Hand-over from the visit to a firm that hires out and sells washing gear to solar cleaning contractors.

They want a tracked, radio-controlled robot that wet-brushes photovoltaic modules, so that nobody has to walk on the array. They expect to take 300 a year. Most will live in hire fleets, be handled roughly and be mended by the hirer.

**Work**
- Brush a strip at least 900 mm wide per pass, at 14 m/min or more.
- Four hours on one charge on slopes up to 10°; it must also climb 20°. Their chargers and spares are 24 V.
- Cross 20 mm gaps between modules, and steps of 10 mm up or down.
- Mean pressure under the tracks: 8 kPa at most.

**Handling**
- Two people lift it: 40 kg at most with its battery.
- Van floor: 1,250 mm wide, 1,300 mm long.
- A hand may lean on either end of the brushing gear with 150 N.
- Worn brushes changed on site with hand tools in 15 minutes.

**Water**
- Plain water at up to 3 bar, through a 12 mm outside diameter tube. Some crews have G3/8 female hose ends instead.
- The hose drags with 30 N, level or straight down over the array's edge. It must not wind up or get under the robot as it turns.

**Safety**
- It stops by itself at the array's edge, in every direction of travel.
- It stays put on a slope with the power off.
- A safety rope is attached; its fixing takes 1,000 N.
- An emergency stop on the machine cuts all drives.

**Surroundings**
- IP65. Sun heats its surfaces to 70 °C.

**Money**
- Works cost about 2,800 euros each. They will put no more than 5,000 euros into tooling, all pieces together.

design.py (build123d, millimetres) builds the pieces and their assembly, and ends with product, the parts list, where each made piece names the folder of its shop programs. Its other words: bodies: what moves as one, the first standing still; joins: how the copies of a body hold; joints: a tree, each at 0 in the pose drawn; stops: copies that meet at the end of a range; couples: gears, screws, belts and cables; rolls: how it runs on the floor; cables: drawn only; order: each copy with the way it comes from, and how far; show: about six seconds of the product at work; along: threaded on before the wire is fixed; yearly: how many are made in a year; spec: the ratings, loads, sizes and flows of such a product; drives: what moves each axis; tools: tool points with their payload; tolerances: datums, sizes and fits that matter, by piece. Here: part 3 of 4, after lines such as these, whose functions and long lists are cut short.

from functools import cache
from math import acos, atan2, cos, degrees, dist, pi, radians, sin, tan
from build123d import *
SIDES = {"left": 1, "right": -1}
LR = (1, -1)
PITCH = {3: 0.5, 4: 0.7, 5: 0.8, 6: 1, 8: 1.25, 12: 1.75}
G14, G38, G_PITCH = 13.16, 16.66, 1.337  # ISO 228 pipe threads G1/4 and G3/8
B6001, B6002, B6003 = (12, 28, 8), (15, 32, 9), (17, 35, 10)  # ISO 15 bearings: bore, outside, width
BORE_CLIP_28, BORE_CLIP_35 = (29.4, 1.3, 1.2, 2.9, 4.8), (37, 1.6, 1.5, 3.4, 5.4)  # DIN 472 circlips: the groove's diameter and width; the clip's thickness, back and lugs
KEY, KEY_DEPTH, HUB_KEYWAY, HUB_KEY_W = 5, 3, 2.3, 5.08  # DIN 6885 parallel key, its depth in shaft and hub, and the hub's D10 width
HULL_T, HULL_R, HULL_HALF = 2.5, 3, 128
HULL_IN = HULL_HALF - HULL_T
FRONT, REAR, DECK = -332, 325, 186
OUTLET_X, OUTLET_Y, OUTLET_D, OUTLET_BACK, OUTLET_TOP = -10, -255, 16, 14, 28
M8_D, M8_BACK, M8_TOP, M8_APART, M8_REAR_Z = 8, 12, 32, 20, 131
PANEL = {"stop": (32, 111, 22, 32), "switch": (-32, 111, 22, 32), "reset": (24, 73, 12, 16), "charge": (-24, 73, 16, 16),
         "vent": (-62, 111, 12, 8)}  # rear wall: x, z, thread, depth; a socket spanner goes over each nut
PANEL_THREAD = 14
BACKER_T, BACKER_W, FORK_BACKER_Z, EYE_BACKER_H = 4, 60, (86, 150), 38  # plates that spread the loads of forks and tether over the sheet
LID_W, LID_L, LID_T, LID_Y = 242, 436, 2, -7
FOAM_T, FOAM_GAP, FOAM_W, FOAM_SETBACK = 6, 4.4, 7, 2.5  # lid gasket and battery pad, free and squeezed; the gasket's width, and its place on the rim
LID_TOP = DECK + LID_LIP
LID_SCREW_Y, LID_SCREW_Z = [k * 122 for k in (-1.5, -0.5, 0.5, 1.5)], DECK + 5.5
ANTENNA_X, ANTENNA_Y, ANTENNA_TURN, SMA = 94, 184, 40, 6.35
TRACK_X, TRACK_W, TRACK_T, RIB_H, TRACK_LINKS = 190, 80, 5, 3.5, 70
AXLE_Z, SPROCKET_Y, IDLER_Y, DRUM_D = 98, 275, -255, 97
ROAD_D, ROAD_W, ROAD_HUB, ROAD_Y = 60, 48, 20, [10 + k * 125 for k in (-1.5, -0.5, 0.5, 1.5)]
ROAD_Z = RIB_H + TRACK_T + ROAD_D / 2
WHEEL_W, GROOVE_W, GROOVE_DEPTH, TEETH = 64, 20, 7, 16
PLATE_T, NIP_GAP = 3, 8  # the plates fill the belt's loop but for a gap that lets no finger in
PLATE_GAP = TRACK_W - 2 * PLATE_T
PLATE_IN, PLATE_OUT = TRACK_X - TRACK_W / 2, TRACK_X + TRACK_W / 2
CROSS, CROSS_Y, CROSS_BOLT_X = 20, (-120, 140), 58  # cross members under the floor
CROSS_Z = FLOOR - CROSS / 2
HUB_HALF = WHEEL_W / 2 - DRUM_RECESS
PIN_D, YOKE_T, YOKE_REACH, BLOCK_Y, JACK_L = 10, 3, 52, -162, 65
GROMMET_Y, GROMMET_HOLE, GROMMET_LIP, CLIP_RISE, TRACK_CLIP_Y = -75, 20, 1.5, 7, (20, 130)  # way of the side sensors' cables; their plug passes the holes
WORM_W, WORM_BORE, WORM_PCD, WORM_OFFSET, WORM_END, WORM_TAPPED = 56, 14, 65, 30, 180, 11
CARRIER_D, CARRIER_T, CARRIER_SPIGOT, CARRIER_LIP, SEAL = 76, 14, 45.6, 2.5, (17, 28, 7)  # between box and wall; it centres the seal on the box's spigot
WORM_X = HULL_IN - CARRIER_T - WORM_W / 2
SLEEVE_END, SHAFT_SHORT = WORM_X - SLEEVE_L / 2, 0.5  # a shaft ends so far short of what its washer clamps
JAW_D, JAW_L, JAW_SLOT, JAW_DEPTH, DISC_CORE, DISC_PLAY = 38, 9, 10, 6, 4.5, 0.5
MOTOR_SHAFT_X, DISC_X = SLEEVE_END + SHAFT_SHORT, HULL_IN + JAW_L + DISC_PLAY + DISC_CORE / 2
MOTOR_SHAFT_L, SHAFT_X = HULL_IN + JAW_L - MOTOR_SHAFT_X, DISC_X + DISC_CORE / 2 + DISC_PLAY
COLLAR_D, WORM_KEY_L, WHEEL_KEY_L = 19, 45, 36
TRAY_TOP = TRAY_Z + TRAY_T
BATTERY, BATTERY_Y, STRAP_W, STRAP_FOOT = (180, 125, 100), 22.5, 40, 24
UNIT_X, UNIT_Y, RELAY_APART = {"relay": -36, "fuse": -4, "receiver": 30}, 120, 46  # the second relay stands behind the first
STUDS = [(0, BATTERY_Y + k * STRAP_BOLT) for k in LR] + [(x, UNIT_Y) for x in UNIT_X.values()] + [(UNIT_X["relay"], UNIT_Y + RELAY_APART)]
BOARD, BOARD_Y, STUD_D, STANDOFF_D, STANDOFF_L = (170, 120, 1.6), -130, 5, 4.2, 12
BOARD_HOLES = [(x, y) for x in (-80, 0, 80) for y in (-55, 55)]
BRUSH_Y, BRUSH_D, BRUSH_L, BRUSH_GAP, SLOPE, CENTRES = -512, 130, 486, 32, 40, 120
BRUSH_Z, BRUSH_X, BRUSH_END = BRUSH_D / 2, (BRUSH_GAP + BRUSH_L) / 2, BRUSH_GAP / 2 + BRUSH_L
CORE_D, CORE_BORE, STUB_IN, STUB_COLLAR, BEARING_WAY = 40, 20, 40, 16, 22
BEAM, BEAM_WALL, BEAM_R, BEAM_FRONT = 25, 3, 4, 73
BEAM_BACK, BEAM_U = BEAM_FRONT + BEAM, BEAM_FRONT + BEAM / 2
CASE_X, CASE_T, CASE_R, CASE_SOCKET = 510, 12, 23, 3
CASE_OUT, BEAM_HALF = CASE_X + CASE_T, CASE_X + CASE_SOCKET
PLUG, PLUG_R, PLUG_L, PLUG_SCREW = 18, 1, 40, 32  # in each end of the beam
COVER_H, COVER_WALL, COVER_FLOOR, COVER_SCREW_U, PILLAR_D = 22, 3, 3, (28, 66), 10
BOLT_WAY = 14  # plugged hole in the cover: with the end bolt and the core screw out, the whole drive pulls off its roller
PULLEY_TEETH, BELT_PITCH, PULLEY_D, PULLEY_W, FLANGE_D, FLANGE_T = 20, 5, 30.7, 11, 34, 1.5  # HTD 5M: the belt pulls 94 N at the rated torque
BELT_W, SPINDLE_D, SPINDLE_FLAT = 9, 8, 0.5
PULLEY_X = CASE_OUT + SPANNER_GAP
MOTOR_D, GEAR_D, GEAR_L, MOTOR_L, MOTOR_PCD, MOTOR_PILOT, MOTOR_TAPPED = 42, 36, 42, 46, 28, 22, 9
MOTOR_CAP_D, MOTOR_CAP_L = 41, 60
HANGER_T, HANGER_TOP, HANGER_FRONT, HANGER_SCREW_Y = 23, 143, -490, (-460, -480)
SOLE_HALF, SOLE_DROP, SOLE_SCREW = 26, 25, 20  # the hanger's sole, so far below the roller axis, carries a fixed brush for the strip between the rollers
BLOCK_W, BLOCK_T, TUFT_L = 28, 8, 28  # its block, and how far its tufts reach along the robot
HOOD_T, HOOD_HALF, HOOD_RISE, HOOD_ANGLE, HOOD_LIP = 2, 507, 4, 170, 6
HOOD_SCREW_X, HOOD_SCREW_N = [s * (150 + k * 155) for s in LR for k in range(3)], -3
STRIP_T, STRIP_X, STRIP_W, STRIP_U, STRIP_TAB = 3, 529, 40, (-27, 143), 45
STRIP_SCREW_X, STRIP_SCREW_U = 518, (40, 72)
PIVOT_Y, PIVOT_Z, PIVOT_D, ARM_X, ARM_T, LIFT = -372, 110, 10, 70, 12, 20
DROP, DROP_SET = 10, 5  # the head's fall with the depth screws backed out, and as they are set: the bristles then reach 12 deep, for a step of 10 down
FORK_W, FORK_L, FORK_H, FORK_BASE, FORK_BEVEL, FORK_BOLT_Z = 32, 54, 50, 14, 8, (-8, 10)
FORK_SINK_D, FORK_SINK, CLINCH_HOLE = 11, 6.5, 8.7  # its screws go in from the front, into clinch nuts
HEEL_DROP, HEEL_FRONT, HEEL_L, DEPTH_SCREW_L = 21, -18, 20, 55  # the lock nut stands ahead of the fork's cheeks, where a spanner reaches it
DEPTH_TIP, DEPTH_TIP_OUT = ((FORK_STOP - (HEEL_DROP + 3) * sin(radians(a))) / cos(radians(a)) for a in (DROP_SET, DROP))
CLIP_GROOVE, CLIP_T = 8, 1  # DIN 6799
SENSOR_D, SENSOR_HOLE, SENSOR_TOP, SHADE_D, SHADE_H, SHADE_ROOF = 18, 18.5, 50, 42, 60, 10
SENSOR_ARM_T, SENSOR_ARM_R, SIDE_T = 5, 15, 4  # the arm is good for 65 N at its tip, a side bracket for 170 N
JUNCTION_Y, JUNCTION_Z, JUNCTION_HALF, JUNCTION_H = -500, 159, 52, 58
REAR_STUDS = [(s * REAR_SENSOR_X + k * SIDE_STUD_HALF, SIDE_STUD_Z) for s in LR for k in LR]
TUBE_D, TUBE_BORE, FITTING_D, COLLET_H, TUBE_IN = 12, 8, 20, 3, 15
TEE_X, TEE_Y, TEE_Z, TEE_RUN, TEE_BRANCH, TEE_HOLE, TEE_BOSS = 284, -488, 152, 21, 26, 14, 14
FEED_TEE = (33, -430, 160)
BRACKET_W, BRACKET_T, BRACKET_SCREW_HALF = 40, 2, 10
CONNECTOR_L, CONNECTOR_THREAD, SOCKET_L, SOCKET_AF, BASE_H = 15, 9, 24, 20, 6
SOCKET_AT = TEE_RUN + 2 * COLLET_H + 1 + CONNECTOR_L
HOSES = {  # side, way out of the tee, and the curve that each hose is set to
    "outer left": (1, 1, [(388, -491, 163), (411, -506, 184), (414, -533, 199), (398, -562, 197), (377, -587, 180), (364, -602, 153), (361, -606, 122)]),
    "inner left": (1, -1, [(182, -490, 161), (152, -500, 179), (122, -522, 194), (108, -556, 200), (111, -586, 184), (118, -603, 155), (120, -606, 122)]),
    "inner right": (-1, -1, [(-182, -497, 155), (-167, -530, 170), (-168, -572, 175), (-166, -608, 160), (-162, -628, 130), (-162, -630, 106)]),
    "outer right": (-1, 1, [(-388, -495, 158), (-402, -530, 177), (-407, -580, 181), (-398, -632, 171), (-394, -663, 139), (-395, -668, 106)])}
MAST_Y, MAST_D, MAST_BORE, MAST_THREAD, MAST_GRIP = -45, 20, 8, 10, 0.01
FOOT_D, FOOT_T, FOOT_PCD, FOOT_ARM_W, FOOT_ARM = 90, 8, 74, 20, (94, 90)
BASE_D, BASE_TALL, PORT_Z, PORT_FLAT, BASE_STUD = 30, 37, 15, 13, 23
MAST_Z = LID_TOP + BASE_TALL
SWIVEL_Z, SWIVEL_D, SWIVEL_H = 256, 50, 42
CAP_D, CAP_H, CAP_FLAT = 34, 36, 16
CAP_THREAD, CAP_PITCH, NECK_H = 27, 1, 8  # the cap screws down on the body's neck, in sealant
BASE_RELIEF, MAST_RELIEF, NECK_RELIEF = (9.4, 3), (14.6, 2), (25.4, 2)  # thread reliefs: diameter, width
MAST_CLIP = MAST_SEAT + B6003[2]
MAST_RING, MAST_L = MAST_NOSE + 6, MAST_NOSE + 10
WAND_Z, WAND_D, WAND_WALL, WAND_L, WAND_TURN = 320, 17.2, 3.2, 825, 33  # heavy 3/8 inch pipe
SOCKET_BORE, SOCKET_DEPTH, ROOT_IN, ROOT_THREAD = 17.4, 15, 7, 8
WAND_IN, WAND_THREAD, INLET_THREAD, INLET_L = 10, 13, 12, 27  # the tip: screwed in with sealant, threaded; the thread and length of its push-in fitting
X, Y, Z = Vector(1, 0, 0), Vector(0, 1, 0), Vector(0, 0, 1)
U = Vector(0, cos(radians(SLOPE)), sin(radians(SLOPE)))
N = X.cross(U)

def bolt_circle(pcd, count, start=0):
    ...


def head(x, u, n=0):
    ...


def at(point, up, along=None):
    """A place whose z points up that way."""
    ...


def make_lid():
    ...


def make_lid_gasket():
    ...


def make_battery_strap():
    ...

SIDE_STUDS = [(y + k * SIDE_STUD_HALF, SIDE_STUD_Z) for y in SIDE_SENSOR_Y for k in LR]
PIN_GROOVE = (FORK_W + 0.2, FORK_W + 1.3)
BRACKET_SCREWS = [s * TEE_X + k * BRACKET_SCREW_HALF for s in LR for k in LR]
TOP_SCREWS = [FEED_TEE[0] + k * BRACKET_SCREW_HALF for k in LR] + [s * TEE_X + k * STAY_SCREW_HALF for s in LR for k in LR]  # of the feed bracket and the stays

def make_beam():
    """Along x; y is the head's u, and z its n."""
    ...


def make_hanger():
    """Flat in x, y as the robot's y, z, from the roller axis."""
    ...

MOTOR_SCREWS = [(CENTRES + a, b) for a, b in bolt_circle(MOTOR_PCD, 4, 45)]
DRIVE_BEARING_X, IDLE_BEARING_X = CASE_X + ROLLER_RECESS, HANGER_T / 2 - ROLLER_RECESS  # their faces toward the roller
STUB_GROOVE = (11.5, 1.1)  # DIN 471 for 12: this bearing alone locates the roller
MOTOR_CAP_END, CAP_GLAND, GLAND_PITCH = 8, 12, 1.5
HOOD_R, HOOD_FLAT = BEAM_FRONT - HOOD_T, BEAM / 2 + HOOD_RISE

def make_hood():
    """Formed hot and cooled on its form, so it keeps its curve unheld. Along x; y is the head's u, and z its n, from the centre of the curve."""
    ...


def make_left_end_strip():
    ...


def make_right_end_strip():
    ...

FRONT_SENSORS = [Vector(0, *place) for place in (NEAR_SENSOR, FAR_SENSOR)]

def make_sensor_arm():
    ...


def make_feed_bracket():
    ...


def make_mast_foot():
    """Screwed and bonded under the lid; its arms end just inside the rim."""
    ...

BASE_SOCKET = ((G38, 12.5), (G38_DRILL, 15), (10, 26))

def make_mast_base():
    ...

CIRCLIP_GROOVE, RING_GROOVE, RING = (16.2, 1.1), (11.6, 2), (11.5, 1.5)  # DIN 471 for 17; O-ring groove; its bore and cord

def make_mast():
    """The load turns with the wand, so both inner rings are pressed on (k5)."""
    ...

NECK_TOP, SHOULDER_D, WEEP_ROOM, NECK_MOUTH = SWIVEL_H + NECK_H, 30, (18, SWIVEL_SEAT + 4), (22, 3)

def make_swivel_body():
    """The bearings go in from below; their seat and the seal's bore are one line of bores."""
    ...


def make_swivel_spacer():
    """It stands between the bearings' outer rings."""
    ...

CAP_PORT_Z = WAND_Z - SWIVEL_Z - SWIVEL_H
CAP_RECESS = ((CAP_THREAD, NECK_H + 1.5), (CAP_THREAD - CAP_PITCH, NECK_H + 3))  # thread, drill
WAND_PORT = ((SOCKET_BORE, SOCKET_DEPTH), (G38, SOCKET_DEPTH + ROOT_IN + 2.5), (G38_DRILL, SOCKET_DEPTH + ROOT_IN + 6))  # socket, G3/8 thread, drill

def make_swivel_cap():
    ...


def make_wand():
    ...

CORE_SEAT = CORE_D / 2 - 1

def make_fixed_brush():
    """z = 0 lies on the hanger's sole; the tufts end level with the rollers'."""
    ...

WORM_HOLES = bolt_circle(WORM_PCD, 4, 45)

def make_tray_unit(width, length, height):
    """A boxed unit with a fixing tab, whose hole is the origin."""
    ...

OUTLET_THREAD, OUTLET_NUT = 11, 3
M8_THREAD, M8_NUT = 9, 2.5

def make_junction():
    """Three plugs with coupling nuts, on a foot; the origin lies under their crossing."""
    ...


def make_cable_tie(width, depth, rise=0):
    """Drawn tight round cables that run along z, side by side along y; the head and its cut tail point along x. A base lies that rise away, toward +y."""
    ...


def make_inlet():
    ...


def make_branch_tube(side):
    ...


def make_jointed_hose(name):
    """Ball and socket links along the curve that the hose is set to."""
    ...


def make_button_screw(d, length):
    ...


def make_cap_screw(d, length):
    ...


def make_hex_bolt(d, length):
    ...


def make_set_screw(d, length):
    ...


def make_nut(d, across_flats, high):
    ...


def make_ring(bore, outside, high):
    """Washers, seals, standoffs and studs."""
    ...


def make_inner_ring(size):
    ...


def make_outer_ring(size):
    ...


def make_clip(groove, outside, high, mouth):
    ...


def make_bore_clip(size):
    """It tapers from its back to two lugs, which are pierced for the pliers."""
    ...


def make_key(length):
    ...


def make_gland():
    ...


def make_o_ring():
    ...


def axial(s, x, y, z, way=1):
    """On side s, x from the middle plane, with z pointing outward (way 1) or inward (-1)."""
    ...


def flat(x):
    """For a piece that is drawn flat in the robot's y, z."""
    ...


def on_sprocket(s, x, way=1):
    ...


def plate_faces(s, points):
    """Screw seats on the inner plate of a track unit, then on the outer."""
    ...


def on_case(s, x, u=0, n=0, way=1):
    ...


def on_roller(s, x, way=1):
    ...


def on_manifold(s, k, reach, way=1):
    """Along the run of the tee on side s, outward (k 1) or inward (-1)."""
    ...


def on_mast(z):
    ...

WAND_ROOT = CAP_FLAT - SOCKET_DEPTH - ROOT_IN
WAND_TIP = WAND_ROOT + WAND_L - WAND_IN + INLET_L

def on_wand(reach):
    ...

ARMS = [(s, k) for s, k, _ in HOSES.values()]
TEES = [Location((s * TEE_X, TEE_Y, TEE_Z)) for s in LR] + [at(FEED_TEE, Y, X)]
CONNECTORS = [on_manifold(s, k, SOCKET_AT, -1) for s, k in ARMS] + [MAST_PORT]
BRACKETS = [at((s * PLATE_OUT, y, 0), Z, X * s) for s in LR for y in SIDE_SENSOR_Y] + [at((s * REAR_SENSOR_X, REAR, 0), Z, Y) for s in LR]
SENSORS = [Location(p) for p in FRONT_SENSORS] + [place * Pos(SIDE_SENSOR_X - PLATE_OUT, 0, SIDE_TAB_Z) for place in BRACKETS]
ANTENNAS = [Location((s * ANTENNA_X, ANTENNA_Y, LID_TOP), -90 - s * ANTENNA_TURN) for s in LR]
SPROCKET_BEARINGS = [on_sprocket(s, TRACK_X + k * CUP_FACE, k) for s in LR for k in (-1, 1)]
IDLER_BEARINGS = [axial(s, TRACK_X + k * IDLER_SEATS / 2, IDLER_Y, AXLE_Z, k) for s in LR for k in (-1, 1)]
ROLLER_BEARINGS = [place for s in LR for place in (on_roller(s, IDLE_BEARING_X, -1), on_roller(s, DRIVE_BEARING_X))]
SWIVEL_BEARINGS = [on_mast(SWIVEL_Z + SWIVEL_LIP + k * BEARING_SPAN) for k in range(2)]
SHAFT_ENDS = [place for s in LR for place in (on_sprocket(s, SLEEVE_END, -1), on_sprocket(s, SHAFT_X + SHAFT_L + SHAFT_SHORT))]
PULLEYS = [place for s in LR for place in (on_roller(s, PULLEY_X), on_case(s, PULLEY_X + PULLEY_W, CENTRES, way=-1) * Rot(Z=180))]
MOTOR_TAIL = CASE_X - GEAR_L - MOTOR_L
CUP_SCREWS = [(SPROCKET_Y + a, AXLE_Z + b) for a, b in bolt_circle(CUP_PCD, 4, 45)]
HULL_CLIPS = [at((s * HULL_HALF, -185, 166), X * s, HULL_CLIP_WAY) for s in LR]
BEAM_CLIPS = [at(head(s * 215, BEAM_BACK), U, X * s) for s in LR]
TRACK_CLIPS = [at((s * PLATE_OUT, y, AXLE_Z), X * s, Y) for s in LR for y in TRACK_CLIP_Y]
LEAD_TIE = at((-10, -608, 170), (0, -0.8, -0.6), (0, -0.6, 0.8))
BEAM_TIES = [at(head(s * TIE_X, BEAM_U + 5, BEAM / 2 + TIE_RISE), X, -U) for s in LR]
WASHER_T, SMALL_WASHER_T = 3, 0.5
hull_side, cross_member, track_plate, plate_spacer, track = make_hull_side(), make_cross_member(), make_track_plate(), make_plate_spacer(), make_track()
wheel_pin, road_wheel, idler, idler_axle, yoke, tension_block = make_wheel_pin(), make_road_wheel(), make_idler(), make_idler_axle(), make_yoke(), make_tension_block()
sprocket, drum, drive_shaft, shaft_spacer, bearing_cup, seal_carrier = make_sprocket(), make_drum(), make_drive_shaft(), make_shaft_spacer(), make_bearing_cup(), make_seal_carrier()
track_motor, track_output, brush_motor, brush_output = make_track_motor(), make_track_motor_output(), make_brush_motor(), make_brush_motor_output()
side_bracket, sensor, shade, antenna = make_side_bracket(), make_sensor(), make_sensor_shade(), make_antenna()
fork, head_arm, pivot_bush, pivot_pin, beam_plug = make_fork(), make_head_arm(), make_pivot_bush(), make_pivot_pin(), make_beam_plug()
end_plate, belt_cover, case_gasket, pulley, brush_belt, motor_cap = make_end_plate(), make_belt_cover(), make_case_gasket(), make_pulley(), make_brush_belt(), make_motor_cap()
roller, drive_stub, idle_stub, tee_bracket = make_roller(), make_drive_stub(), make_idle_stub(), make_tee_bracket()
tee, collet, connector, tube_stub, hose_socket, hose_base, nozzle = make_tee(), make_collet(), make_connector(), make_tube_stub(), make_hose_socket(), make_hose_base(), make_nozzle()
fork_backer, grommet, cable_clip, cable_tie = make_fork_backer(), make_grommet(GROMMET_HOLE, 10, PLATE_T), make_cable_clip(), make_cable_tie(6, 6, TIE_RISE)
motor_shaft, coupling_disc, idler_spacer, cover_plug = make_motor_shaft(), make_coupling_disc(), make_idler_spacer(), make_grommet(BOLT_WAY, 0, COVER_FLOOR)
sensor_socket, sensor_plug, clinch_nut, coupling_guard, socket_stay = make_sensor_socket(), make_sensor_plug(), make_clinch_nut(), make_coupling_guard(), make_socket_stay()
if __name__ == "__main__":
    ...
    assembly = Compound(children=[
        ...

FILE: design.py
        Location((0, BATTERY_Y, TRAY_TOP)) * make_battery_strap(),  # Battery strap-1
        *[Location((UNIT_X["relay"], UNIT_Y + k * RELAY_APART, TRAY_TOP)) * make_tray_unit(28, 28, 36) for k in (0, 1)],  # Relay
        Location((UNIT_X["fuse"], UNIT_Y, TRAY_TOP)) * make_tray_unit(20, 32, 30),  # Fuse box-1
        Location((UNIT_X["receiver"], UNIT_Y, TRAY_TOP)) * make_tray_unit(32, 48, 16),  # Receiver-1
        Location((0, LID_Y, LID_TOP - LID_T - FOAM_T)) * make_lid_gasket(),  # Lid gasket-1
        Location((0, LID_Y, LID_TOP)) * make_lid(),  # Lid-1
        *[axial(s, LID_W / 2, LID_Y + y, LID_SCREW_Z) * make_button_screw(4, 8) for s in LR for y in LID_SCREW_Y],  # Lid screw
        *[place * antenna for place in ANTENNAS],  # Antenna
        *[place * at(-Z * LID_T, -Z) * make_nut(SMA, 8, 2) for place in ANTENNAS],  # Antenna nut
        *[at((s * WORM_X, SPROCKET_Y, AXLE_Z), X, Y) * track_motor for s in LR],  # Track motor
        *[on_sprocket(s, SLEEVE_END) * track_output for s in LR],  # Track motor output
        *[on_sprocket(s, HULL_IN) * seal_carrier for s in LR],  # Seal carrier
        *[on_sprocket(s, HULL_IN - CARRIER_LIP, -1) * make_ring(*SEAL) for s in LR],  # Shaft seal
        *[on_sprocket(s, HULL_HALF) * Pos(p) * make_button_screw(6, 25) for s in LR for p in WORM_HOLES],  # Carrier screw
        *[on_sprocket(s, MOTOR_SHAFT_X) * motor_shaft for s in LR],  # Motor shaft
        *[on_sprocket(s, DISC_X) * coupling_disc for s in LR],  # Coupling disc
        *[on_sprocket(s, HULL_HALF) * coupling_guard for s in LR],  # Coupling guard
        *[flat(s * (TRACK_X + k * (PLATE_GAP + PLATE_T) / 2) - PLATE_T / 2) * track_plate for s in LR for k in (-1, 1)],  # Track plate
        *[axial(s, PLATE_IN + PLATE_T, y, CROSS_Z) * plate_spacer for s in LR for y in CROSS_Y],  # Plate spacer
        *[axial(s, PLATE_OUT, y, CROSS_Z) * make_cap_screw(8, 100) for s in LR for y in CROSS_Y],  # Track bolt
        *[axial(s, TRACK_X, y, ROAD_Z) * wheel_pin for s in LR for y in ROAD_Y],  # Wheel pin
        *[axial(s, TRACK_X, y, ROAD_Z) * road_wheel for s in LR for y in ROAD_Y],  # Road wheel
        *[place * make_button_screw(6, 12) for s in LR for place in plate_faces(s, [(y, ROAD_Z) for y in ROAD_Y])],  # Pin screw
        *[on_sprocket(s, TRACK_X + k * PLATE_GAP / 2, -k) * bearing_cup for s in LR for k in (-1, 1)],  # Bearing cup
        *[place * make_button_screw(4, 12) for s in LR for place in plate_faces(s, CUP_SCREWS)],  # Cup screw
        *[place * make_inner_ring(B6002) for place in SPROCKET_BEARINGS],  # Sprocket bearing inner
        *[place * make_outer_ring(B6002) for place in SPROCKET_BEARINGS],  # Sprocket bearing outer
        *[on_sprocket(s, SHAFT_X) * drive_shaft for s in LR],  # Drive shaft
        *[on_sprocket(s, TRACK_X) * Pos(B6002[0] / 2 - KEY_DEPTH, 0) * make_key(WHEEL_KEY_L) for s in LR],  # Wheel key
        *[on_sprocket(s, MOTOR_SHAFT_X + WORM_KEY_L / 2) * Pos(WORM_BORE / 2 - KEY_DEPTH, 0) * make_key(WORM_KEY_L) for s in LR],  # Motor key
        *[on_sprocket(s, TRACK_X - GROOVE_W / 2) * sprocket for s in LR],  # Sprocket
        *[on_sprocket(s, TRACK_X + k * GROOVE_W / 2, k) * drum for s in LR for k in (-1, 1)],  # Drum
        *[on_sprocket(s, TRACK_X + k * HUB_HALF, k) * shaft_spacer for s in LR for k in (-1, 1)],  # Shaft spacer
        *[place * Pos(Z * B6002[2]) * idler_spacer for place in IDLER_BEARINGS],  # Idler spacer
        *[place * make_ring(5.3, 20, WASHER_T) for place in SHAFT_ENDS],  # Shaft washer
        *[place * Pos(Z * WASHER_T) * make_button_screw(5, 16) for place in SHAFT_ENDS],  # Shaft screw
        *[axial(s, TRACK_X, IDLER_Y, AXLE_Z) * idler for s in LR],  # Idler
        *[axial(s, TRACK_X, IDLER_Y, AXLE_Z) * idler_axle for s in LR],  # Idler axle
        *[place * make_inner_ring(B6002) for place in IDLER_BEARINGS],  # Idler bearing inner
        *[place * make_outer_ring(B6002) for place in IDLER_BEARINGS],  # Idler bearing outer
        *[Location((s * TRACK_X, IDLER_Y, AXLE_Z)) * yoke for s in LR],  # Yoke
        *[axial(s, PLATE_OUT, IDLER_Y, AXLE_Z) * make_button_screw(8, 20) for s in LR],  # Axle screw
        *[axial(s, PLATE_IN, IDLER_Y, AXLE_Z, -1) * make_hex_bolt(8, 20) for s in LR],  # Axle bolt
        *[Location((s * TRACK_X, BLOCK_Y, AXLE_Z)) * tension_block for s in LR],  # Tension block
        *[place * make_button_screw(6, 16) for s in LR for place in plate_faces(s, [(BLOCK_Y, AXLE_Z)])],  # Block screw
        *[at((s * TRACK_X, IDLER_Y + YOKE_REACH + YOKE_T + JACK_L, AXLE_Z), Y, X) * make_hex_bolt(8, JACK_L) for s in LR],  # Jack screw
        *[at((s * TRACK_X, BLOCK_Y + CROSS / 2, AXLE_Z), Y, X) * make_nut(8, 13, 6.8) for s in LR],  # Jack nut
        *[flat(s * TRACK_X) * track for s in LR],  # Track
        *[place * side_bracket for place in BRACKETS],  # Side bracket
        *[axial(s, PLATE_OUT - PLATE_T, y, z) * make_ring(0, 4, 12) for s in LR for y, z in SIDE_STUDS],  # Side stud
        *[at((x, REAR - HULL_T, z), Y, X) * make_ring(0, 4, 12) for x, z in REAR_STUDS],  # Side stud
        *[axial(s, PLATE_OUT + SIDE_T, y, z) * make_nut(4, 7, 3.2) for s in LR for y, z in SIDE_STUDS],  # Side nut
        *[at((x, REAR + SIDE_T, z), Y, X) * make_nut(4, 7, 3.2) for x, z in REAR_STUDS],  # Side nut

        *[axial(s, TRACK_X + k * TRACK_W / 2, GROMMET_Y, AXLE_Z, -k) * grommet for s in LR for k in (-1, 1)],  # Grommet
        *[place * cable_clip for place in HULL_CLIPS + BEAM_CLIPS + TRACK_CLIPS],  # Cable clip
        *[place * cable_tie for place in BEAM_TIES],  # Cable tie
        LEAD_TIE * make_cable_tie(8, 4),  # Lead tie-1
        *[place * sensor for place in SENSORS],  # Edge sensor
        *[place * Pos(Z * t) * make_nut(SENSOR_D, 22, 8) for place, t in zip(SENSORS, len(FRONT_SENSORS) * [SENSOR_ARM_T] + len(BRACKETS) * [SIDE_T])],  # Sensor nut
        *[place * shade for place in SENSORS],  # Sensor shade
        *[Location((s * ARM_X, PIVOT_Y, PIVOT_Z)) * fork for s in LR],  # Fork
        *[at((s * ARM_X, FRONT + HULL_T, PIVOT_Z), Y, -X) * fork_backer for s in LR],  # Fork backer
        *[at((s * ARM_X, FRONT + HULL_T + BACKER_T, PIVOT_Z + z), Y) * clinch_nut for s in LR for z in FORK_BOLT_Z],  # Fork nut
        *[at((s * ARM_X, FRONT - FORK_BASE + FORK_SINK, PIVOT_Z + z), -Y) * make_cap_screw(6, 20) for s in LR for z in FORK_BOLT_Z],  # Fork screw
        *[axial(s, ARM_X + FORK_W / 2, PIVOT_Y, PIVOT_Z, -1) * pivot_pin for s in LR],  # Pivot pin
        *[at((s * (ARM_X + FORK_W / 2 - PIN_GROOVE[0] - 0.05), PIVOT_Y, PIVOT_Z), -X * s, -Z) * make_clip(CLIP_GROOVE, 16, CLIP_T, 6.5) for s in LR],  # Pin clip
        *[at((s * ARM_X, PIVOT_Y, PIVOT_Z), X, Y) * head_arm for s in LR],  # Head arm
        *[axial(s, ARM_X + k * ARM_T / 2, PIVOT_Y, PIVOT_Z, k) * pivot_bush for s in LR for k in LR],  # Pivot bush
        *[at((s * ARM_X, PIVOT_Y + DEPTH_TIP - DEPTH_SCREW_L, PIVOT_Z - HEEL_DROP), -Y, X) * make_hex_bolt(6, DEPTH_SCREW_L) for s in LR],  # Depth screw
        *[at((s * ARM_X, PIVOT_Y + HEEL_FRONT, PIVOT_Z - HEEL_DROP), -Y, X) * make_nut(6, 10, 5.2) for s in LR],  # Depth nut
        at(head(0, BEAM_U), N, X) * make_beam(),  # Beam-1
        *[at(head(s * ARM_X, BEAM_BACK - BEAM_WALL), -U) * make_button_screw(6, 12) for s in LR],  # Arm bolt
        *[at(head(s * BEAM_HALF, BEAM_U), X * s, N) * beam_plug for s in LR],  # Beam plug
        *[at(head(s * (BEAM_HALF - PLUG_SCREW), BEAM_U, -BEAM / 2), -N) * make_button_screw(5, 16) for s in LR],  # Plug screw
        at(head(0, 0), X, Y) * make_hanger(),  # Hanger-1
        Location((0, BRUSH_Y, BRUSH_Z - SOLE_DROP)) * make_fixed_brush(),  # Fixed brush-1
        *[at((0, BRUSH_Y + k * SOLE_SCREW, BRUSH_Z - SOLE_DROP - BLOCK_T), -Z) * make_button_screw(4, 16) for k in LR],  # Fixed brush screw
        at(head(0, BEAM_FRONT + BEAM_WALL), U) * make_button_screw(6, 12),  # Hanger bolt-1
        at(head(0, 0, HOOD_RISE), N, X) * make_hood(),  # Hood-1
        *[at(head(x, HOOD_R, HOOD_SCREW_N), -U) * make_ring(3.2, 7, SMALL_WASHER_T) for x in HOOD_SCREW_X],  # Hood washer
        *[at(head(x, HOOD_R - SMALL_WASHER_T, HOOD_SCREW_N), -U) * make_button_screw(3, 6) for x in HOOD_SCREW_X],  # Hood screw
        *[on_roller(s, BRUSH_X) * roller for s in LR],  # Roller
        *[on_roller(s, BRUSH_END) * drive_stub for s in LR],  # Drive stub
        *[on_roller(s, BRUSH_GAP / 2, -1) * idle_stub for s in LR],  # Idle stub
        *[at(head(s * (BRUSH_END - STUB_IN / 2), -CORE_SEAT), -U) * make_cap_screw(5, 25) for s in LR],  # Core screw
        *[on_roller(s, DRIVE_BEARING_X + B6001[2]) * make_clip(STUB_GROOVE[0], 15.2, 1, 3) for s in LR],  # Stub clip
        *[place * make_inner_ring(B6001) for place in ROLLER_BEARINGS],  # Roller bearing inner
        *[place * make_outer_ring(B6001) for place in ROLLER_BEARINGS],  # Roller bearing outer
        *[place * Rot(X=180) * make_bore_clip(BORE_CLIP_28) for place in ROLLER_BEARINGS],  # Seat clip
        *[on_case(s, CASE_X) * end_plate for s in LR],  # End plate
        *[on_case(s, CASE_OUT, BEAM_U) * make_button_screw(6, 25) for s in LR],  # End bolt
        *[on_case(s, CASE_X, CENTRES) * brush_motor for s in LR],  # Brush motor
        *[on_case(s, CASE_X, CENTRES) * Rot(Z=180) * brush_output for s in LR],  # Brush motor output
        *[on_case(s, CASE_OUT, u, n) * make_ring(3.2, 7, SMALL_WASHER_T) for s in LR for u, n in MOTOR_SCREWS],  # Motor washer
        *[on_case(s, CASE_OUT + SMALL_WASHER_T, u, n) * make_hex_bolt(3, 20) for s in LR for u, n in MOTOR_SCREWS],  # Motor screw
        *[on_case(s, MOTOR_TAIL, CENTRES, way=-1) * motor_cap for s in LR],  # Motor cap
        *[on_case(s, MOTOR_TAIL - MOTOR_CAP_L, CENTRES, way=-1) * make_gland() for s in LR],  # Motor gland
        *[place * pulley for place in PULLEYS],  # Pulley
        *[place * at((SPINDLE_D / 2 - SPINDLE_FLAT + 6, 0, PULLEY_W / 2), X) * make_set_screw(4, 6) for place in PULLEYS],  # Pulley screw
        *[on_case(s, PULLEY_X + (PULLEY_W - BELT_W) / 2) * brush_belt for s in LR],  # Brush belt
        *[on_case(s, CASE_OUT) * case_gasket for s in LR],  # Case gasket
        *[on_case(s, CASE_OUT) * belt_cover for s in LR],  # Belt cover
        *[on_case(s, CASE_OUT + COVER_H, u) * make_button_screw(4, 30) for s in LR for u in COVER_SCREW_U],  # Cover screw
        *[on_case(s, CASE_OUT + COVER_H, BEAM_U, way=-1) * cover_plug for s in LR],  # Cover plug
        Location(X * STRIP_X) * make_left_end_strip(),  # Left end strip-1
        Location(-X * STRIP_X) * make_right_end_strip(),  # Right end strip-1
        *[at(head(s * STRIP_SCREW_X, u, CASE_R + STRIP_T), N) * make_button_screw(4, 8) for s in LR for u in STRIP_SCREW_U],  # Strip screw
        Location() * make_sensor_arm(),  # Sensor arm-1
        Location((0, JUNCTION_Y, HANGER_TOP + SENSOR_ARM_T)) * make_junction(),  # Junction-1
        *[Location((0, y, HANGER_TOP + SENSOR_ARM_T + 3)) * make_button_screw(4, 16) for y in HANGER_SCREW_Y],  # Junction screw
        *[Location(X * s * TEE_X) * tee_bracket for s in LR],  # Tee bracket
        Location(X * FEED_TEE[0]) * make_feed_bracket(),  # Feed bracket-1
        *[at(head(s * TEE_X, BEAM_U, BEAM / 2), N, X) * socket_stay for s in LR],  # Socket stay
        *[at(head(x, BEAM_BACK + BRACKET_T), U) * make_button_screw(3, 6) for x in BRACKET_SCREWS],  # Bracket screw
        *[at(head(x, BEAM_U, BEAM / 2 + BRACKET_T), N) * make_button_screw(3, 6) for x in TOP_SCREWS],  # Bracket screw
        *[place * tee for place in TEES],  # Tee
        *[place * at(way * reach, way) * collet for place in TEES for way, reach in ((X, TEE_RUN), (-X, TEE_RUN), (Z, TEE_BRANCH))],  # Tee collet
        *[place * at((k * TEE_HOLE, FITTING_D / 2 - TEE_BOSS, TEE_HOLE), -Y) * make_button_screw(4, 20) for place in TEES for k in LR],  # Tee screw
        *[place * at((k * TEE_HOLE, FITTING_D / 2 + BRACKET_T, TEE_HOLE), Y) * make_nut(4, 7, 3.2) for place in TEES for k in LR],  # Tee nut
        *[on_manifold(s, k, TEE_RUN + COLLET_H - TUBE_IN) * tube_stub for s, k in ARMS],  # Tube stub
        *[place * connector for place in CONNECTORS],  # Connector
        *[place * Pos(Z * CONNECTOR_L) * collet for place in CONNECTORS],  # Connector collet
        *[on_manifold(s, k, SOCKET_AT) * hose_socket for s, k in ARMS],  # Hose socket
        *[on_manifold(s, k, SOCKET_AT + SOCKET_L) * hose_base for s, k in ARMS],  # Hose base
        Location() * make_jointed_hose("outer left"),  # Outer left hose-1
        Location() * make_jointed_hose("inner left"),  # Inner left hose-1
        Location() * make_jointed_hose("inner right"),  # Inner right hose-1
        Location() * make_jointed_hose("outer right"),  # Outer right hose-1
        *[Location(points[-1]) * nozzle for _, _, points in HOSES.values()],  # Nozzle
        Location() * make_branch_tube(1),  # Left tube-1
        Location() * make_branch_tube(-1),  # Right tube-1
        on_mast(LID_TOP - LID_T - FOOT_T) * make_mast_foot(),  # Mast foot-1
        *[on_mast(LID_TOP) * Pos(p) * make_button_screw(5, 10) for p in bolt_circle(FOOT_PCD, 4)],  # Foot screw
        on_mast(LID_TOP) * make_mast_base(),  # Mast base-1
        on_mast(LID_TOP - LID_T - FOOT_T) * Rot(X=180) * make_nut(12, 18, 10.8),  # Mast nut-1
        on_mast(MAST_Z) * make_mast(),  # Mast-1
        *[place * make_inner_ring(B6003) for place in SWIVEL_BEARINGS],  # Swivel bearing inner
        *[place * make_outer_ring(B6003) for place in SWIVEL_BEARINGS],  # Swivel bearing outer
        on_mast(MAST_Z + MAST_CLIP) * make_clip(CIRCLIP_GROOVE[0], 20.8, 1, 3),  # Mast clip-1
        on_mast(MAST_Z + MAST_CLIP) * make_swivel_spacer(),  # Swivel spacer-1
        SWIVEL_BEARINGS[0] * Rot(X=180) * make_bore_clip(BORE_CLIP_35),  # Swivel clip-1
        on_mast(MAST_Z + MAST_RING + RING_GROOVE[1] / 2) * make_o_ring(),  # Swivel seal-1
        on_mast(SWIVEL_Z) * make_swivel_body(),  # Swivel body-1
        on_mast(SWIVEL_Z + SWIVEL_H) * Rot(Z=-90 - WAND_TURN) * make_swivel_cap(),  # Swivel cap-1
        on_wand(WAND_ROOT) * make_wand(),  # Wand-1
        on_wand(WAND_TIP - INLET_L) * make_inlet(),  # Inlet-1
        on_wand(WAND_TIP) * collet,  # Inlet collet-1
    ])


# ---------------------------------------------------------------- product

def copies(name, first, last=None):
    return [f"{name}-{k}" for k in range(first, (last or first) + 1)]


def per_side(i, **counts):
    """The copies on side i (0 left, 1 right) of pieces that have so many a side."""
    return [copy for name, n in counts.items() for copy in copies(name.replace("_", " "), i * n + 1, (i + 1) * n)]


def thread(male, d, pitch, start, end, x=0, y=0):
    return {"male": male, "d": d, "pitch": pitch, "from": [x, y, start], "to": [x, y, end]}


def made(name, material, finish, **more):
    return {name: {"folder": name.lower().replace(" ", "_"), "material": material, "finish": finish, **more}}


def bought(name, what, finish="stainless steel", **more):
    return {name: {"bought": what, "finish": finish, **more}}


def panel_nut(name, d, pitch, high, grams, finish="nickel"):
    return bought(name, f"panel nut M{d}x{pitch}", finish, grams=grams, threads=[thread(False, d, pitch, 0, high)])


SHEET, ALLOY, STAINLESS, FREE_STAINLESS, POM, BRASS = "aluminium 5052-H32", "aluminium 6061-T6", "stainless steel 304", "stainless steel 303", "acetal (POM)", "brass C360"
SPRING = "stainless spring steel 301"
BLACK, BLACK_PLASTIC, BRIGHT, BLUE, ORANGE, MILKY = "#17181a paint", "#17181a plastic", "#e4e6e9 stainless steel", "#1c4c9c plastic", "#f2641e plastic", "#d4d6de plastic"
SATIN, ANODISED = "#eceef0 aluminium", "#17181a aluminium"
TRACK_MOTOR = "DC motor with worm gear size 030, 60:1, 24 V 100 W 3000 rpm, with Hall encoder"
BRUSH_MOTOR = "sealed DC motor with planetary gear 14:1, 24 V 90 W 6300 rpm"
JOINTED_HOSE = "jointed hose 1/4 inch with G1/4 base and fan nozzle"
INLET = "brass push-in fitting, female G3/8, for 12 mm tube"
TEE, CONNECTOR, TUBE = "push-in tee for 12 mm tube", "push-in connector G1/4 for 12 mm tube", "polyurethane water tube 12 x 8"
PORT_THREAD = {"male": False, "d": G38, "pitch": G_PITCH, "from": [CAP_FLAT - SOCKET_DEPTH, 0, CAP_PORT_Z], "to": [CAP_FLAT - WAND_PORT[1][1], 0, CAP_PORT_Z]}

PIECES = {
    **made("Tub", SHEET, BLACK), **made("Hull side", SHEET, BLACK), **made("Deck", SHEET, BLACK), **made("Rim", SHEET, BLACK),
    **made("Lid", SHEET, SATIN), **made("Nose cover", STAINLESS, BRIGHT), **made("Lid gasket", "foam", "black foam"),
    **made("Fork backer", SHEET, "aluminium"), **made("Eye backer", SHEET, "aluminium"), **made("Battery pad", "foam", "black foam"),
    **made("Cross member", ALLOY, ANODISED), **made("Tray", SHEET, "aluminium"), **made("Battery strap", SHEET, "aluminium"), **made("Control board", "FR4", "green plastic"),
    **made("Seal carrier", ALLOY, ANODISED), **made("Track plate", SHEET, BLACK), **made("Plate spacer", ALLOY, ANODISED), **made("Wheel pin", FREE_STAINLESS, "stainless steel"),
    **made("Road wheel", POM, BLACK_PLASTIC), **made("Bearing cup", ALLOY, ANODISED), **made("Drive shaft", FREE_STAINLESS, "stainless steel"),
    **made("Sprocket", ALLOY, ANODISED), **made("Drum", POM, BLACK_PLASTIC), **made("Shaft spacer", FREE_STAINLESS, "stainless steel"),
    **made("Motor shaft", FREE_STAINLESS, "stainless steel"), **made("Coupling disc", POM, BLACK_PLASTIC), **made("Coupling guard", ALLOY, ANODISED),
    **made("Idler", ALLOY, ANODISED), **made("Idler spacer", ALLOY, ANODISED), **made("Idler axle", FREE_STAINLESS, "stainless steel"), **made("Yoke", STAINLESS, "stainless steel"),
    **made("Tension block", ALLOY, ANODISED), **made("Side bracket", SHEET, SATIN), **made("Sensor shade", POM, BLACK_PLASTIC, threads=[thread(False, SENSOR_D, 1, 0, -SHADE_ROOF)]),
    **made("Fork", ALLOY, ANODISED), **made("Pivot pin", FREE_STAINLESS, "stainless steel"), **made("Head arm", ALLOY, ANODISED), **made("Pivot bush", POM, BLACK_PLASTIC),
    **made("Beam", "aluminium 6063-T6", SATIN), **made("Beam plug", ALLOY, "aluminium"), **made("Hanger", ALLOY, "aluminium"), **made("Hood", "PC", "clear"),
    **made("Drive stub", FREE_STAINLESS, "stainless steel"), **made("Idle stub", FREE_STAINLESS, "stainless steel"), **made("End plate", ALLOY, ANODISED),
    **made("Motor cap", ALLOY, ANODISED, threads=[thread(False, CAP_GLAND, GLAND_PITCH, MOTOR_CAP_L, MOTOR_CAP_L - MOTOR_CAP_END)]),
    **made("Pulley", ALLOY, "aluminium"), **made("Case gasket", "foam", "black foam"), **made("Belt cover", POM, BLACK_PLASTIC),
    **made("Left end strip", SHEET, SATIN), **made("Right end strip", SHEET, SATIN), **made("Sensor arm", ALLOY, SATIN),
    **made("Tee bracket", STAINLESS, "stainless steel"), **made("Feed bracket", STAINLESS, "stainless steel"), **made("Socket stay", STAINLESS, "stainless steel"),
    **made("Mast foot", SHEET, "aluminium"),
    **made("Hose socket", BRASS, "brass", threads=[thread(False, G14, G_PITCH, 0, SOCKET_L)]),
    **made("Mast base", BRASS, "brass", threads=[thread(False, G38, G_PITCH, BASE_TALL, BASE_TALL - BASE_SOCKET[0][1])]),
    **made("Mast", FREE_STAINLESS, "stainless steel", threads=[thread(True, G38, G_PITCH, -MAST_THREAD, -MAST_RELIEF[1])]),
    **made("Swivel body", BRASS, "brass", threads=[thread(True, CAP_THREAD, CAP_PITCH, NECK_TOP, SWIVEL_H + NECK_RELIEF[1])]), **made("Swivel spacer", ALLOY, "aluminium"),
    **made("Swivel cap", BRASS, "brass", threads=[thread(False, CAP_THREAD, CAP_PITCH, 0, CAP_RECESS[0][1]), PORT_THREAD]),
    **made("Wand", ALLOY, SATIN, threads=[thread(True, G38, G_PITCH, 0, ROOT_THREAD), thread(True, G38, G_PITCH, WAND_L, WAND_L - WAND_THREAD)]),

    **bought("Track", "corded rubber track belt 80 wide, 70 lugs at 20 pitch", "#1d1e20 rubber", material="rubber", grams=1150),
    **bought("Roller", f"roller brush {BRUSH_D} x {BRUSH_L}, nylon tufts on a black PP core of {CORE_BORE} mm bore", "#e9d24e plastic", material="PP", grams=950),
    **bought("Fixed brush", f"block brush, nylon tufts {BRUSH_GAP} x {TUFT_L} on a PP block {BLOCK_W} x {2 * SOLE_HALF}", "#e9d24e plastic", material="PP", grams=30),
    **bought("Brush belt", "toothed belt HTD 340-5M-9", "black rubber", material="rubber", grams=13),
    **bought("Track motor", TRACK_MOTOR, "aluminium", grams=1880, threads=[thread(False, 6, 1, k * WORM_W / 2, k * (WORM_W / 2 - WORM_TAPPED), *p) for p in WORM_HOLES for k in LR]),
    **bought("Track motor output", TRACK_MOTOR, "steel", grams=120),
    **bought("Brush motor", BRUSH_MOTOR, "#bfc4cc steel", grams=600, threads=[thread(False, 3, 0.5, 0, -MOTOR_TAPPED, *p) for p in bolt_circle(MOTOR_PCD, 4, 45)]),
    **bought("Brush motor output", BRUSH_MOTOR, "steel", grams=20),
    **bought("Battery", "lithium-ion battery 24 V 25 Ah with protection board and thermistor", "#2a5fb0 plastic", grams=3800),
    **bought("Relay", "high-inrush power relay 24 V 40 A with an auxiliary make contact", BLACK_PLASTIC, grams=40), **bought("Fuse box", "blade fuse box with fuses of 30 A, 7.5 A and 3 A", BLACK_PLASTIC, grams=35),
    **bought("Receiver", "radio receiver 2.4 GHz 5 V 0.5 W", "grey plastic", grams=25),
    **bought("Antenna", "folding antenna 2.4 GHz on an SMA bulkhead socket", BLACK_PLASTIC, grams=14, threads=[thread(True, SMA, 0.706, 0, -8)]),
    **bought("Antenna nut", "SMA nut 1/4-36", "brass", grams=0.4, threads=[thread(False, SMA, 0.706, 0, 2)]),
    **bought("Stop button", "emergency stop button 22 mm, latching, IP65", "red plastic", grams=45, threads=[thread(True, 22, 1, 0, -PANEL_THREAD)]),
    **bought("Main switch", "rotary main switch 22 mm, 24 V 40 A, IP65", BLACK_PLASTIC, grams=50, threads=[thread(True, 22, 1, 0, -PANEL_THREAD)]),
    **bought("Reset button", "push button 12 mm with signal lamp, 24 V 0.3 W, IP65", "blue plastic", grams=10, threads=[thread(True, 12, 1, 0, -PANEL_THREAD)]),
    **bought("Vent", "pressure equalising membrane vent M12x1, IP67", BLACK_PLASTIC, grams=2, threads=[thread(True, 12, 1, 0, -PANEL["vent"][3])]),
    **bought("Charge socket", "charge socket GX16 with cap, 5 A", "nickel", grams=18, threads=[thread(True, 16, 1, 0, -PANEL_THREAD)]),
    **panel_nut("Switch nut", 22, 1, 4, 7), **panel_nut("Panel nut", 12, 1, 3, 1.9), **panel_nut("Socket nut", 16, 1, 3, 2.6),
    **panel_nut("Hull socket nut", OUTLET_D, 1, OUTLET_NUT, 0.5, BLACK_PLASTIC), **panel_nut("Sensor nut", SENSOR_D, 1, 8, 1.5, BLACK_PLASTIC),
    **bought("Rope eye", "folding pad eye for two M6 screws, ring of 6 mm wire, working load 5 kN", grams=70),
    **bought("Edge sensor", "ultrasonic distance sensor M18, 50 to 400 mm, lobe 24 degrees, NPN pulse-width output, 24 V 0.5 W, IP67", "#c5d8b4 plastic", grams=35, threads=[thread(True, SENSOR_D, 1, -14, 16)]),
    **bought("Junction", "waterproof T junction with three keyed plugs, 4 poles, 10 A, IP68", BLACK_PLASTIC, grams=75),
    **bought("Hull socket", "panel socket M16, 4 poles, 10 A, IP67", BLACK_PLASTIC, grams=7, threads=[thread(True, OUTLET_D, 1, 0, OUTLET_THREAD)]),
    **bought("Hull plug", "keyed cable plug M16, 4 poles, 10 A, IP67", BLACK_PLASTIC, grams=10, threads=[thread(False, OUTLET_D, 1, OUTLET_NUT + 1, OUTLET_THREAD)]),
    **bought("Sensor socket", "panel socket M8, 3 poles, 4 A, IP67", "nickel", grams=5, threads=[thread(True, M8_D, 1, 0, M8_THREAD)]), **panel_nut("Sensor socket nut", M8_D, 1, M8_NUT, 1.1),
    **bought("Sensor plug", "keyed plug M8, moulded on its 4 mm lead, 3 poles, 4 A, IP67", BLACK_PLASTIC, grams=4, threads=[thread(False, M8_D, 1, M8_NUT + 1, M8_THREAD)]),
    **bought("Motor gland", "GLAND M12", BLACK_PLASTIC), **bought("Lead tie", "cable tie 3 x 100", BLACK_PLASTIC, material="PA6", grams=0.2),
    **bought("Cable tie", "cable tie 3 x 100 on a self-adhesive base", BLACK_PLASTIC, material="PA6", grams=0.6),
    **bought("Cover plug", f"push-in rubber blanking plug for a {BOLT_WAY} hole in 3 mm sheet", "black rubber", material="rubber EPDM", grams=1.5),
    **bought("Grommet", f"slit push-in rubber grommet, bore 10, for a {GROMMET_HOLE} hole in 3 mm sheet", "black rubber", material="rubber EPDM", grams=2),
    **bought("Cable clip", "self-adhesive cable clip for a 10 mm bundle", BLACK_PLASTIC, material="PA6", grams=1),
    **bought("Tee", TEE, BLACK_PLASTIC, grams=26), **bought("Tee collet", TEE, BLUE, grams=1),
    **bought("Connector", CONNECTOR, "nickel", grams=24, threads=[thread(True, G14, G_PITCH, 0, -CONNECTOR_THREAD)]), **bought("Connector collet", CONNECTOR, BLUE, grams=1),
    **bought("Inlet", INLET, "brass", grams=38, threads=[thread(False, G38, G_PITCH, 0, INLET_THREAD)]), **bought("Inlet collet", INLET, BLUE, grams=1),
    **bought("Tube stub", TUBE, MILKY, material="TPU", grams=2),
    **bought("Left tube", TUBE, MILKY, material="TPU", grams=23, flexible=True), **bought("Right tube", TUBE, MILKY, material="TPU", grams=28, flexible=True),
    **bought("Hose base", JOINTED_HOSE, ORANGE, grams=3, threads=[thread(True, G14, G_PITCH, 0, -CONNECTOR_THREAD)]), **bought("Nozzle", JOINTED_HOSE, ORANGE, grams=10),
    **{k: v for name in HOSES for k, v in bought(f"{name.capitalize()} hose", JOINTED_HOSE, BLUE, grams=34).items()},
    **bought("Shaft seal", "lip seal 17 x 28 x 7", "black rubber", material="rubber NBR", grams=4), **bought("Swivel seal", "ORING 11.5x1.5", "black rubber", material="rubber EPDM"),
    **bought("Wheel key", f"parallel key DIN 6885 5 x 5 x {WHEEL_KEY_L}", grams=7), **bought("Motor key", f"parallel key DIN 6885 5 x 5 x {WORM_KEY_L}", grams=9),
    **bought("Shaft washer", "thick washer 5.3 x 20 x 3", grams=7), **bought("Mast clip", "circlip DIN 471 17 x 1", grams=1, flexible=True),
    **bought("Stub clip", "circlip DIN 471 12 x 1", grams=0.5, flexible=True),
    **bought("Seat clip", "circlip DIN 472 28 x 1.2", material=SPRING, grams=1.8, flexible=True), **bought("Swivel clip", "circlip DIN 472 35 x 1.5", material=SPRING, grams=3.5, flexible=True),
    **{f"{use} bearing {ring}": {"bought": f"sealed stainless ball bearing {kind}", "finish": "stainless steel", "grams": grams}
       for use, kind, *rings in (("Sprocket", "6002-2RS", 9, 21), ("Idler", "6002-2RS", 9, 21), ("Roller", "6001-2RS C3", 6, 16), ("Swivel", "6003-2RS", 12, 27))
       for ring, grams in zip(("inner", "outer"), rings)},
    **{name: {"bought": what, "finish": "stainless steel"} for what, names in {
        "ISO7380 M3x6": ["Hood screw", "Bracket screw"], "ISO7089 M3": ["Hood washer", "Motor washer"], "ISO7380 M4x8": ["Lid screw", "Strip screw"],
        "ISO7380 M4x12": ["Cup screw"], "ISO7380 M4x16": ["Junction screw", "Fixed brush screw"], "ISO7380 M4x20": ["Tee screw"], "ISO7380 M4x30": ["Cover screw"],
        "ISO7380 M5x10": ["Foot screw"], "ISO7380 M5x16": ["Shaft screw", "Plug screw"],
        "ISO7380 M6x12": ["Pin screw", "Arm bolt", "Hanger bolt"], "ISO7380 M6x16": ["Block screw", "Eye screw"], "ISO7380 M6x20": ["Floor screw"], "ISO7380 M6x25": ["End bolt", "Carrier screw"],
        "ISO7380 M8x20": ["Axle screw"], "ISO4017 M8x20": ["Axle bolt"], "ISO4017 M3x20": ["Motor screw"], "CLINCH M6": ["Fork nut", "Eye nut"],
        "ISO4762 M3x8": ["Board screw"], "ISO4762 M5x25": ["Core screw"], "ISO4762 M6x20": ["Fork screw"], "ISO4762 M8x100": ["Track bolt"],
        f"ISO4017 M6x{DEPTH_SCREW_L}": ["Depth screw"], f"ISO4017 M8x{JACK_L}": ["Jack screw"], "ISO4026 M4x6": ["Pulley screw"],
        "ISO4032 M4": ["Nose nut", "Side nut", "Tee nut"], "ISO4032 M5": ["Stud nut"], "ISO4032 M6": ["Depth nut"], "ISO4032 M8": ["Jack nut"], "ISO4032 M12": ["Mast nut"],
        "STUD M4x8": ["Nose stud"], "STUD M4x12": ["Side stud"], "STUD M5x12": ["Stud"], f"STANDOFF M3x{STANDOFF_L}": ["Standoff"], f"DIN6799 {CLIP_GROOVE}": ["Pin clip"]}.items() for name in names},
}


def hose_unit(k):
    return [f"Hose base-{k}", f"{list(HOSES)[k - 1].capitalize()} hose-1", f"Nozzle-{k}"]


def tee_unit(k):
    return [f"Tee-{k}", *copies("Tee collet", 3 * k - 2, 3 * k)]


def connector_unit(k):
    return [f"Connector-{k}", f"Connector collet-{k}"]


def bearing(use, k):
    return [f"{use} bearing inner-{k}", f"{use} bearing outer-{k}"]


def sensor_set(k):
    return [f"Edge sensor-{k}", f"Sensor nut-{k}", f"Sensor shade-{k}"]


BODIES = {
    "chassis": ["Tub-1"],
    "head": [
        "Beam-1", "Hanger-1", "Hanger bolt-1", "Fixed brush-1", *copies("Fixed brush screw", 1, 2), "Hood-1", "Left end strip-1", "Right end strip-1", "Sensor arm-1", "Junction-1", "Feed bracket-1", "Left tube-1", "Right tube-1",
        *copies("Hood screw", 1, len(HOOD_SCREW_X)), *copies("Hood washer", 1, len(HOOD_SCREW_X)), *copies("Cable clip", 3, 4), *copies("Cable tie", 1, 2), "Lead tie-1",
        *copies("Junction screw", 1, 2), *copies("Bracket screw", 1, len(BRACKET_SCREWS + TOP_SCREWS)), *copies("Tee screw", 1, 6), *copies("Tee nut", 1, 6), *sensor_set(1), *sensor_set(2),
        *(c for k in (1, 2, 3) for c in tee_unit(k)), *(c for k in (1, 2, 3, 4) for c in (*hose_unit(k), *connector_unit(k), f"Tube stub-{k}", f"Hose socket-{k}")),
        *(c for i in (0, 1) for c in per_side(i, Head_arm=1, Pivot_bush=2, Arm_bolt=1, Beam_plug=1, Plug_screw=1, Roller_bearing_outer=2, Seat_clip=2, End_plate=1,
                                              End_bolt=1, Brush_motor=1, Motor_screw=4, Motor_washer=4, Motor_cap=1, Motor_gland=1, Brush_belt=1, Case_gasket=1, Belt_cover=1, Cover_screw=2,
                                              Cover_plug=1, Strip_screw=2, Tee_bracket=1, Socket_stay=1))],
    "wand": ["Swivel body-1", "Swivel spacer-1", "Swivel clip-1", "Swivel cap-1", "Wand-1", "Inlet-1", "Inlet collet-1", *copies("Swivel bearing outer", 1, 2)]}

# Screws and nuts are set in threadlocker, or have a nylon patch where they touch plastic or are undone in service. Pipe threads, and the
# fasteners that pass the hull or the lid, are set in sealant. None of these is drawn or listed
JOINS = [
    # TIG seams outside the hull and inside the rim
    *([a, b, "weld"] for a in ("Tub-1", "Deck-1") for b in copies("Hull side", 1, 2)), ["Tub-1", "Deck-1", "weld"], ["Rim-1", "Deck-1", "weld"],
    # Clinched studs, nuts and standoffs
    *([c, "Tray-1", "press"] for c in copies("Stud", 1, len(STUDS)) + copies("Standoff", 1, len(BOARD_HOLES))),
    *([c, "Deck-1", "press"] for c in copies("Nose stud", 1, 2)), *([c, f"Track plate-{2 * i + 2}", "press"] for i in (0, 1) for c in per_side(i, Side_stud=4)),
    *([c, "Tub-1", "press"] for c in copies("Side stud", 9, 12)), *([c, f"Fork backer-{i + 1}", "press"] for i in (0, 1) for c in per_side(i, Fork_nut=2)),
    *([c, "Eye backer-1", "press"] for c in copies("Eye nut", 1, 2)),
    # The swivel's bearings on their journal
    *([c, "Mast-1", "press"] for c in copies("Swivel bearing inner", 1, 2)),
    # What is bolted through the hull or the lid is bedded in adhesive sealant, so that no water gets round a screw
    *([c, "Tub-1", "glue"] for c in copies("Cross member", 1, 2) + copies("Fork", 1, 2) + copies("Fork backer", 1, 2)), ["Eye backer-1", "Deck-1", "glue"],
    *([f"Seal carrier-{n}", f"{other}-{n}", "glue"] for n in (1, 2) for other in ("Hull side", "Coupling guard")), ["Mast foot-1", "Lid-1", "glue"],
    # Self-adhesive gasket, pad, clips and tie bases; grommets and plugs
    ["Lid gasket-1", "Lid-1", "glue"], ["Battery pad-1", "Battery strap-1", "glue"], *([f"Cable clip-{k}", other, "glue"] for k, other in enumerate(("Hull side-1", "Hull side-2", "Beam-1", "Beam-1", "Track plate-2", "Track plate-2", "Track plate-4", "Track plate-4"), 1)),
    *([c, "Beam-1", "glue"] for c in copies("Cable tie", 1, 2)), *([f"Grommet-{k}", f"Track plate-{k}", "snap"] for k in (1, 2, 3, 4)), *([f"Cover plug-{k}", f"Belt cover-{k}", "snap"] for k in (1, 2)),
    *([f"Tube stub-{k}", other, "press"] for k in (1, 2, 3, 4) for other in (f"Tee-{(k + 1) // 2}", f"Connector-{k}")),
    *([collet, tee_unit(k)[0], "press"] for k in (1, 2, 3) for collet in tee_unit(k)[1:]),
    *([tube, tee, "press"] for tube, own in (("Left tube-1", "Tee-1"), ("Right tube-1", "Tee-2")) for tee in (own, "Tee-3"))]
BACK_OUT = round(360 * (DEPTH_TIP - DEPTH_TIP_OUT) / PITCH[6])
JOINTS = [  # the glass lifts the head by its bristles, and it falls back to its depth screws
    {"name": "head", "type": "hinge", "on": "chassis", "moves": "head", "at": [0, PIVOT_Y, PIVOT_Z], "axis": [-1, 0, 0], "range": [-DROP, LIFT], "holds_by": "load",
     "after": {f"{side} depth screw": BACK_OUT for side in SIDES}},
    {"name": "swivel", "type": "hinge", "on": "chassis", "moves": "wand", "at": [0, MAST_Y, SWIVEL_Z], "axis": [0, 0, 1]}]
COUPLES, DRIVES = [], []


def wheel(name, on, point, members):
    BODIES[name] = members
    JOINTS.append({"name": name, "type": "hinge", "on": on, "moves": name, "at": list(point), "axis": [1, 0, 0]})


for i, (side, s) in enumerate(SIDES.items()):
    n = i + 1
    wheel(f"{side} track", "chassis", (s * TRACK_X, SPROCKET_Y, AXLE_Z), per_side(
        i, Drive_shaft=1, Sprocket=1, Drum=2, Wheel_key=1, Coupling_disc=1, Motor_shaft=1, Motor_key=1, Shaft_spacer=2, Shaft_washer=2, Shaft_screw=2, Sprocket_bearing_inner=2, Track_motor_output=1))
    wheel(f"{side} idler", "chassis", (s * TRACK_X, IDLER_Y, AXLE_Z), per_side(i, Idler=1, Idler_bearing_outer=2))
    COUPLES.append({"follows": f"{side} idler", "drive": f"{side} track", "between": [f"Idler-{n}", f"Drum-{2 * n}"], "belt": f"Track-{n}"})
    for k, (y, copy) in enumerate(zip(ROAD_Y, per_side(i, Road_wheel=len(ROAD_Y))), 1):
        wheel(f"{side} road wheel {k}", "chassis", (s * TRACK_X, y, ROAD_Z), [copy])
        COUPLES.append({"follows": f"{side} road wheel {k}", "drive": f"{side} track", "between": [copy, f"Drum-{2 * n}"], "belt": f"Track-{n}"})
    wheel(f"{side} brush", "head", head(s * BRUSH_X, 0), [f"Pulley-{2 * n - 1}", f"Pulley screw-{2 * n - 1}", *per_side(i, Roller=1, Drive_stub=1, Stub_clip=1, Idle_stub=1, Core_screw=1, Roller_bearing_inner=2)])
    wheel(f"{side} brush motor", "head", head(s * CASE_X, CENTRES), [f"Brush motor output-{n}", f"Pulley-{2 * n}", f"Pulley screw-{2 * n}"])
    COUPLES.append({"follows": f"{side} brush motor", "drive": f"{side} brush", "between": [f"Pulley-{2 * n}", f"Pulley-{2 * n - 1}"], "belt": f"Brush belt-{n}"})
    BODIES[f"{side} depth screw"] = per_side(i, Depth_screw=1, Depth_nut=1)
    JOINTS.append({"name": f"{side} depth screw", "type": "screw", "on": "head", "moves": f"{side} depth screw", "at": [s * ARM_X, PIVOT_Y, PIVOT_Z - HEEL_DROP],
                   "axis": [0, -1, 0], "pitch": PITCH[6], "range": [0, BACK_OUT], "holds_by": [f"Depth nut-{n}", f"Head arm-{n}"]})
    # Track: 0.32 N m x 60 x 0.55 at 50 rpm, which is 16 m/min; the worm alone isn't sure to hold it on a slope. Brush: 0.136 N m x 14 x 0.8 at 450 rpm.
    # The board reads each motor's current, and its firmware, which is not part of this design, allows twice the rated one for half a second; a fuse in each branch backs it.
    DRIVES += [{"joint": f"{side} track", "by": [f"Track motor-{n}", f"Track motor output-{n}"], "rated": 10, "peak": 20, "speed": 300},
               {"joint": f"{side} brush", "by": [f"Brush motor-{n}", f"Brush motor output-{n}"], "rated": 1.5, "peak": 3, "speed": 2700}]
    JOINS += [[f"Shaft seal-{n}", f"Seal carrier-{n}", "press"], [f"Motor cap-{n}", f"Brush motor-{n}", "glue"], [f"Idle stub-{n}", f"Roller bearing inner-{2 * n - 1}", "press"]]
    for k in (2 * n - 1, 2 * n):
        JOINS += [[f"Sprocket bearing outer-{k}", f"Bearing cup-{k}", "press"], [f"Idler bearing outer-{k}", f"Idler-{n}", "press"], [f"Pivot bush-{k}", f"Head arm-{n}", "press"],
                  [f"Roller bearing outer-{k}", "Hanger-1" if k % 2 else f"End plate-{n}", "press"]]


def put(what, way=None, travel=30, **more):
    return {"put": [what] if isinstance(what, str) else what, **({"from": list(way), "travel": travel} if way else {}), **more}


def through_hatch(what, *moves):
    """Its way from its place to under the hatch, from where it leaves upward."""
    return put(what, path=[list(move) for move in (*moves, Z * 150)])


def group(name, *steps):
    return {"group": name, "steps": list(steps)}


def worm_unit(i, side, out):
    """Shaft, key and seal are fitted on the bench; the unit then goes in through the hatch, and is screwed on from outside."""
    n = i + 1
    return [
        group(f"{side} carrier", put(f"Seal carrier-{n}"), put(f"Shaft seal-{n}", -out)),
        group(f"{side} worm unit", put([f"Track motor-{n}", f"Track motor output-{n}"]), put(f"@{side} carrier", out), put(f"Motor shaft-{n}", out, 90),
              put(f"Motor key-{n}", -out, 50), put(f"Shaft washer-{2 * n - 1}", -out), put(f"Shaft screw-{2 * n - 1}", -out)),
        through_hatch(f"@{side} worm unit", -out * (JAW_L + 0.5), -Y * 60, Z * 12, -Y * 80, -out * 26), put(per_side(i, Carrier_screw=4), out)]
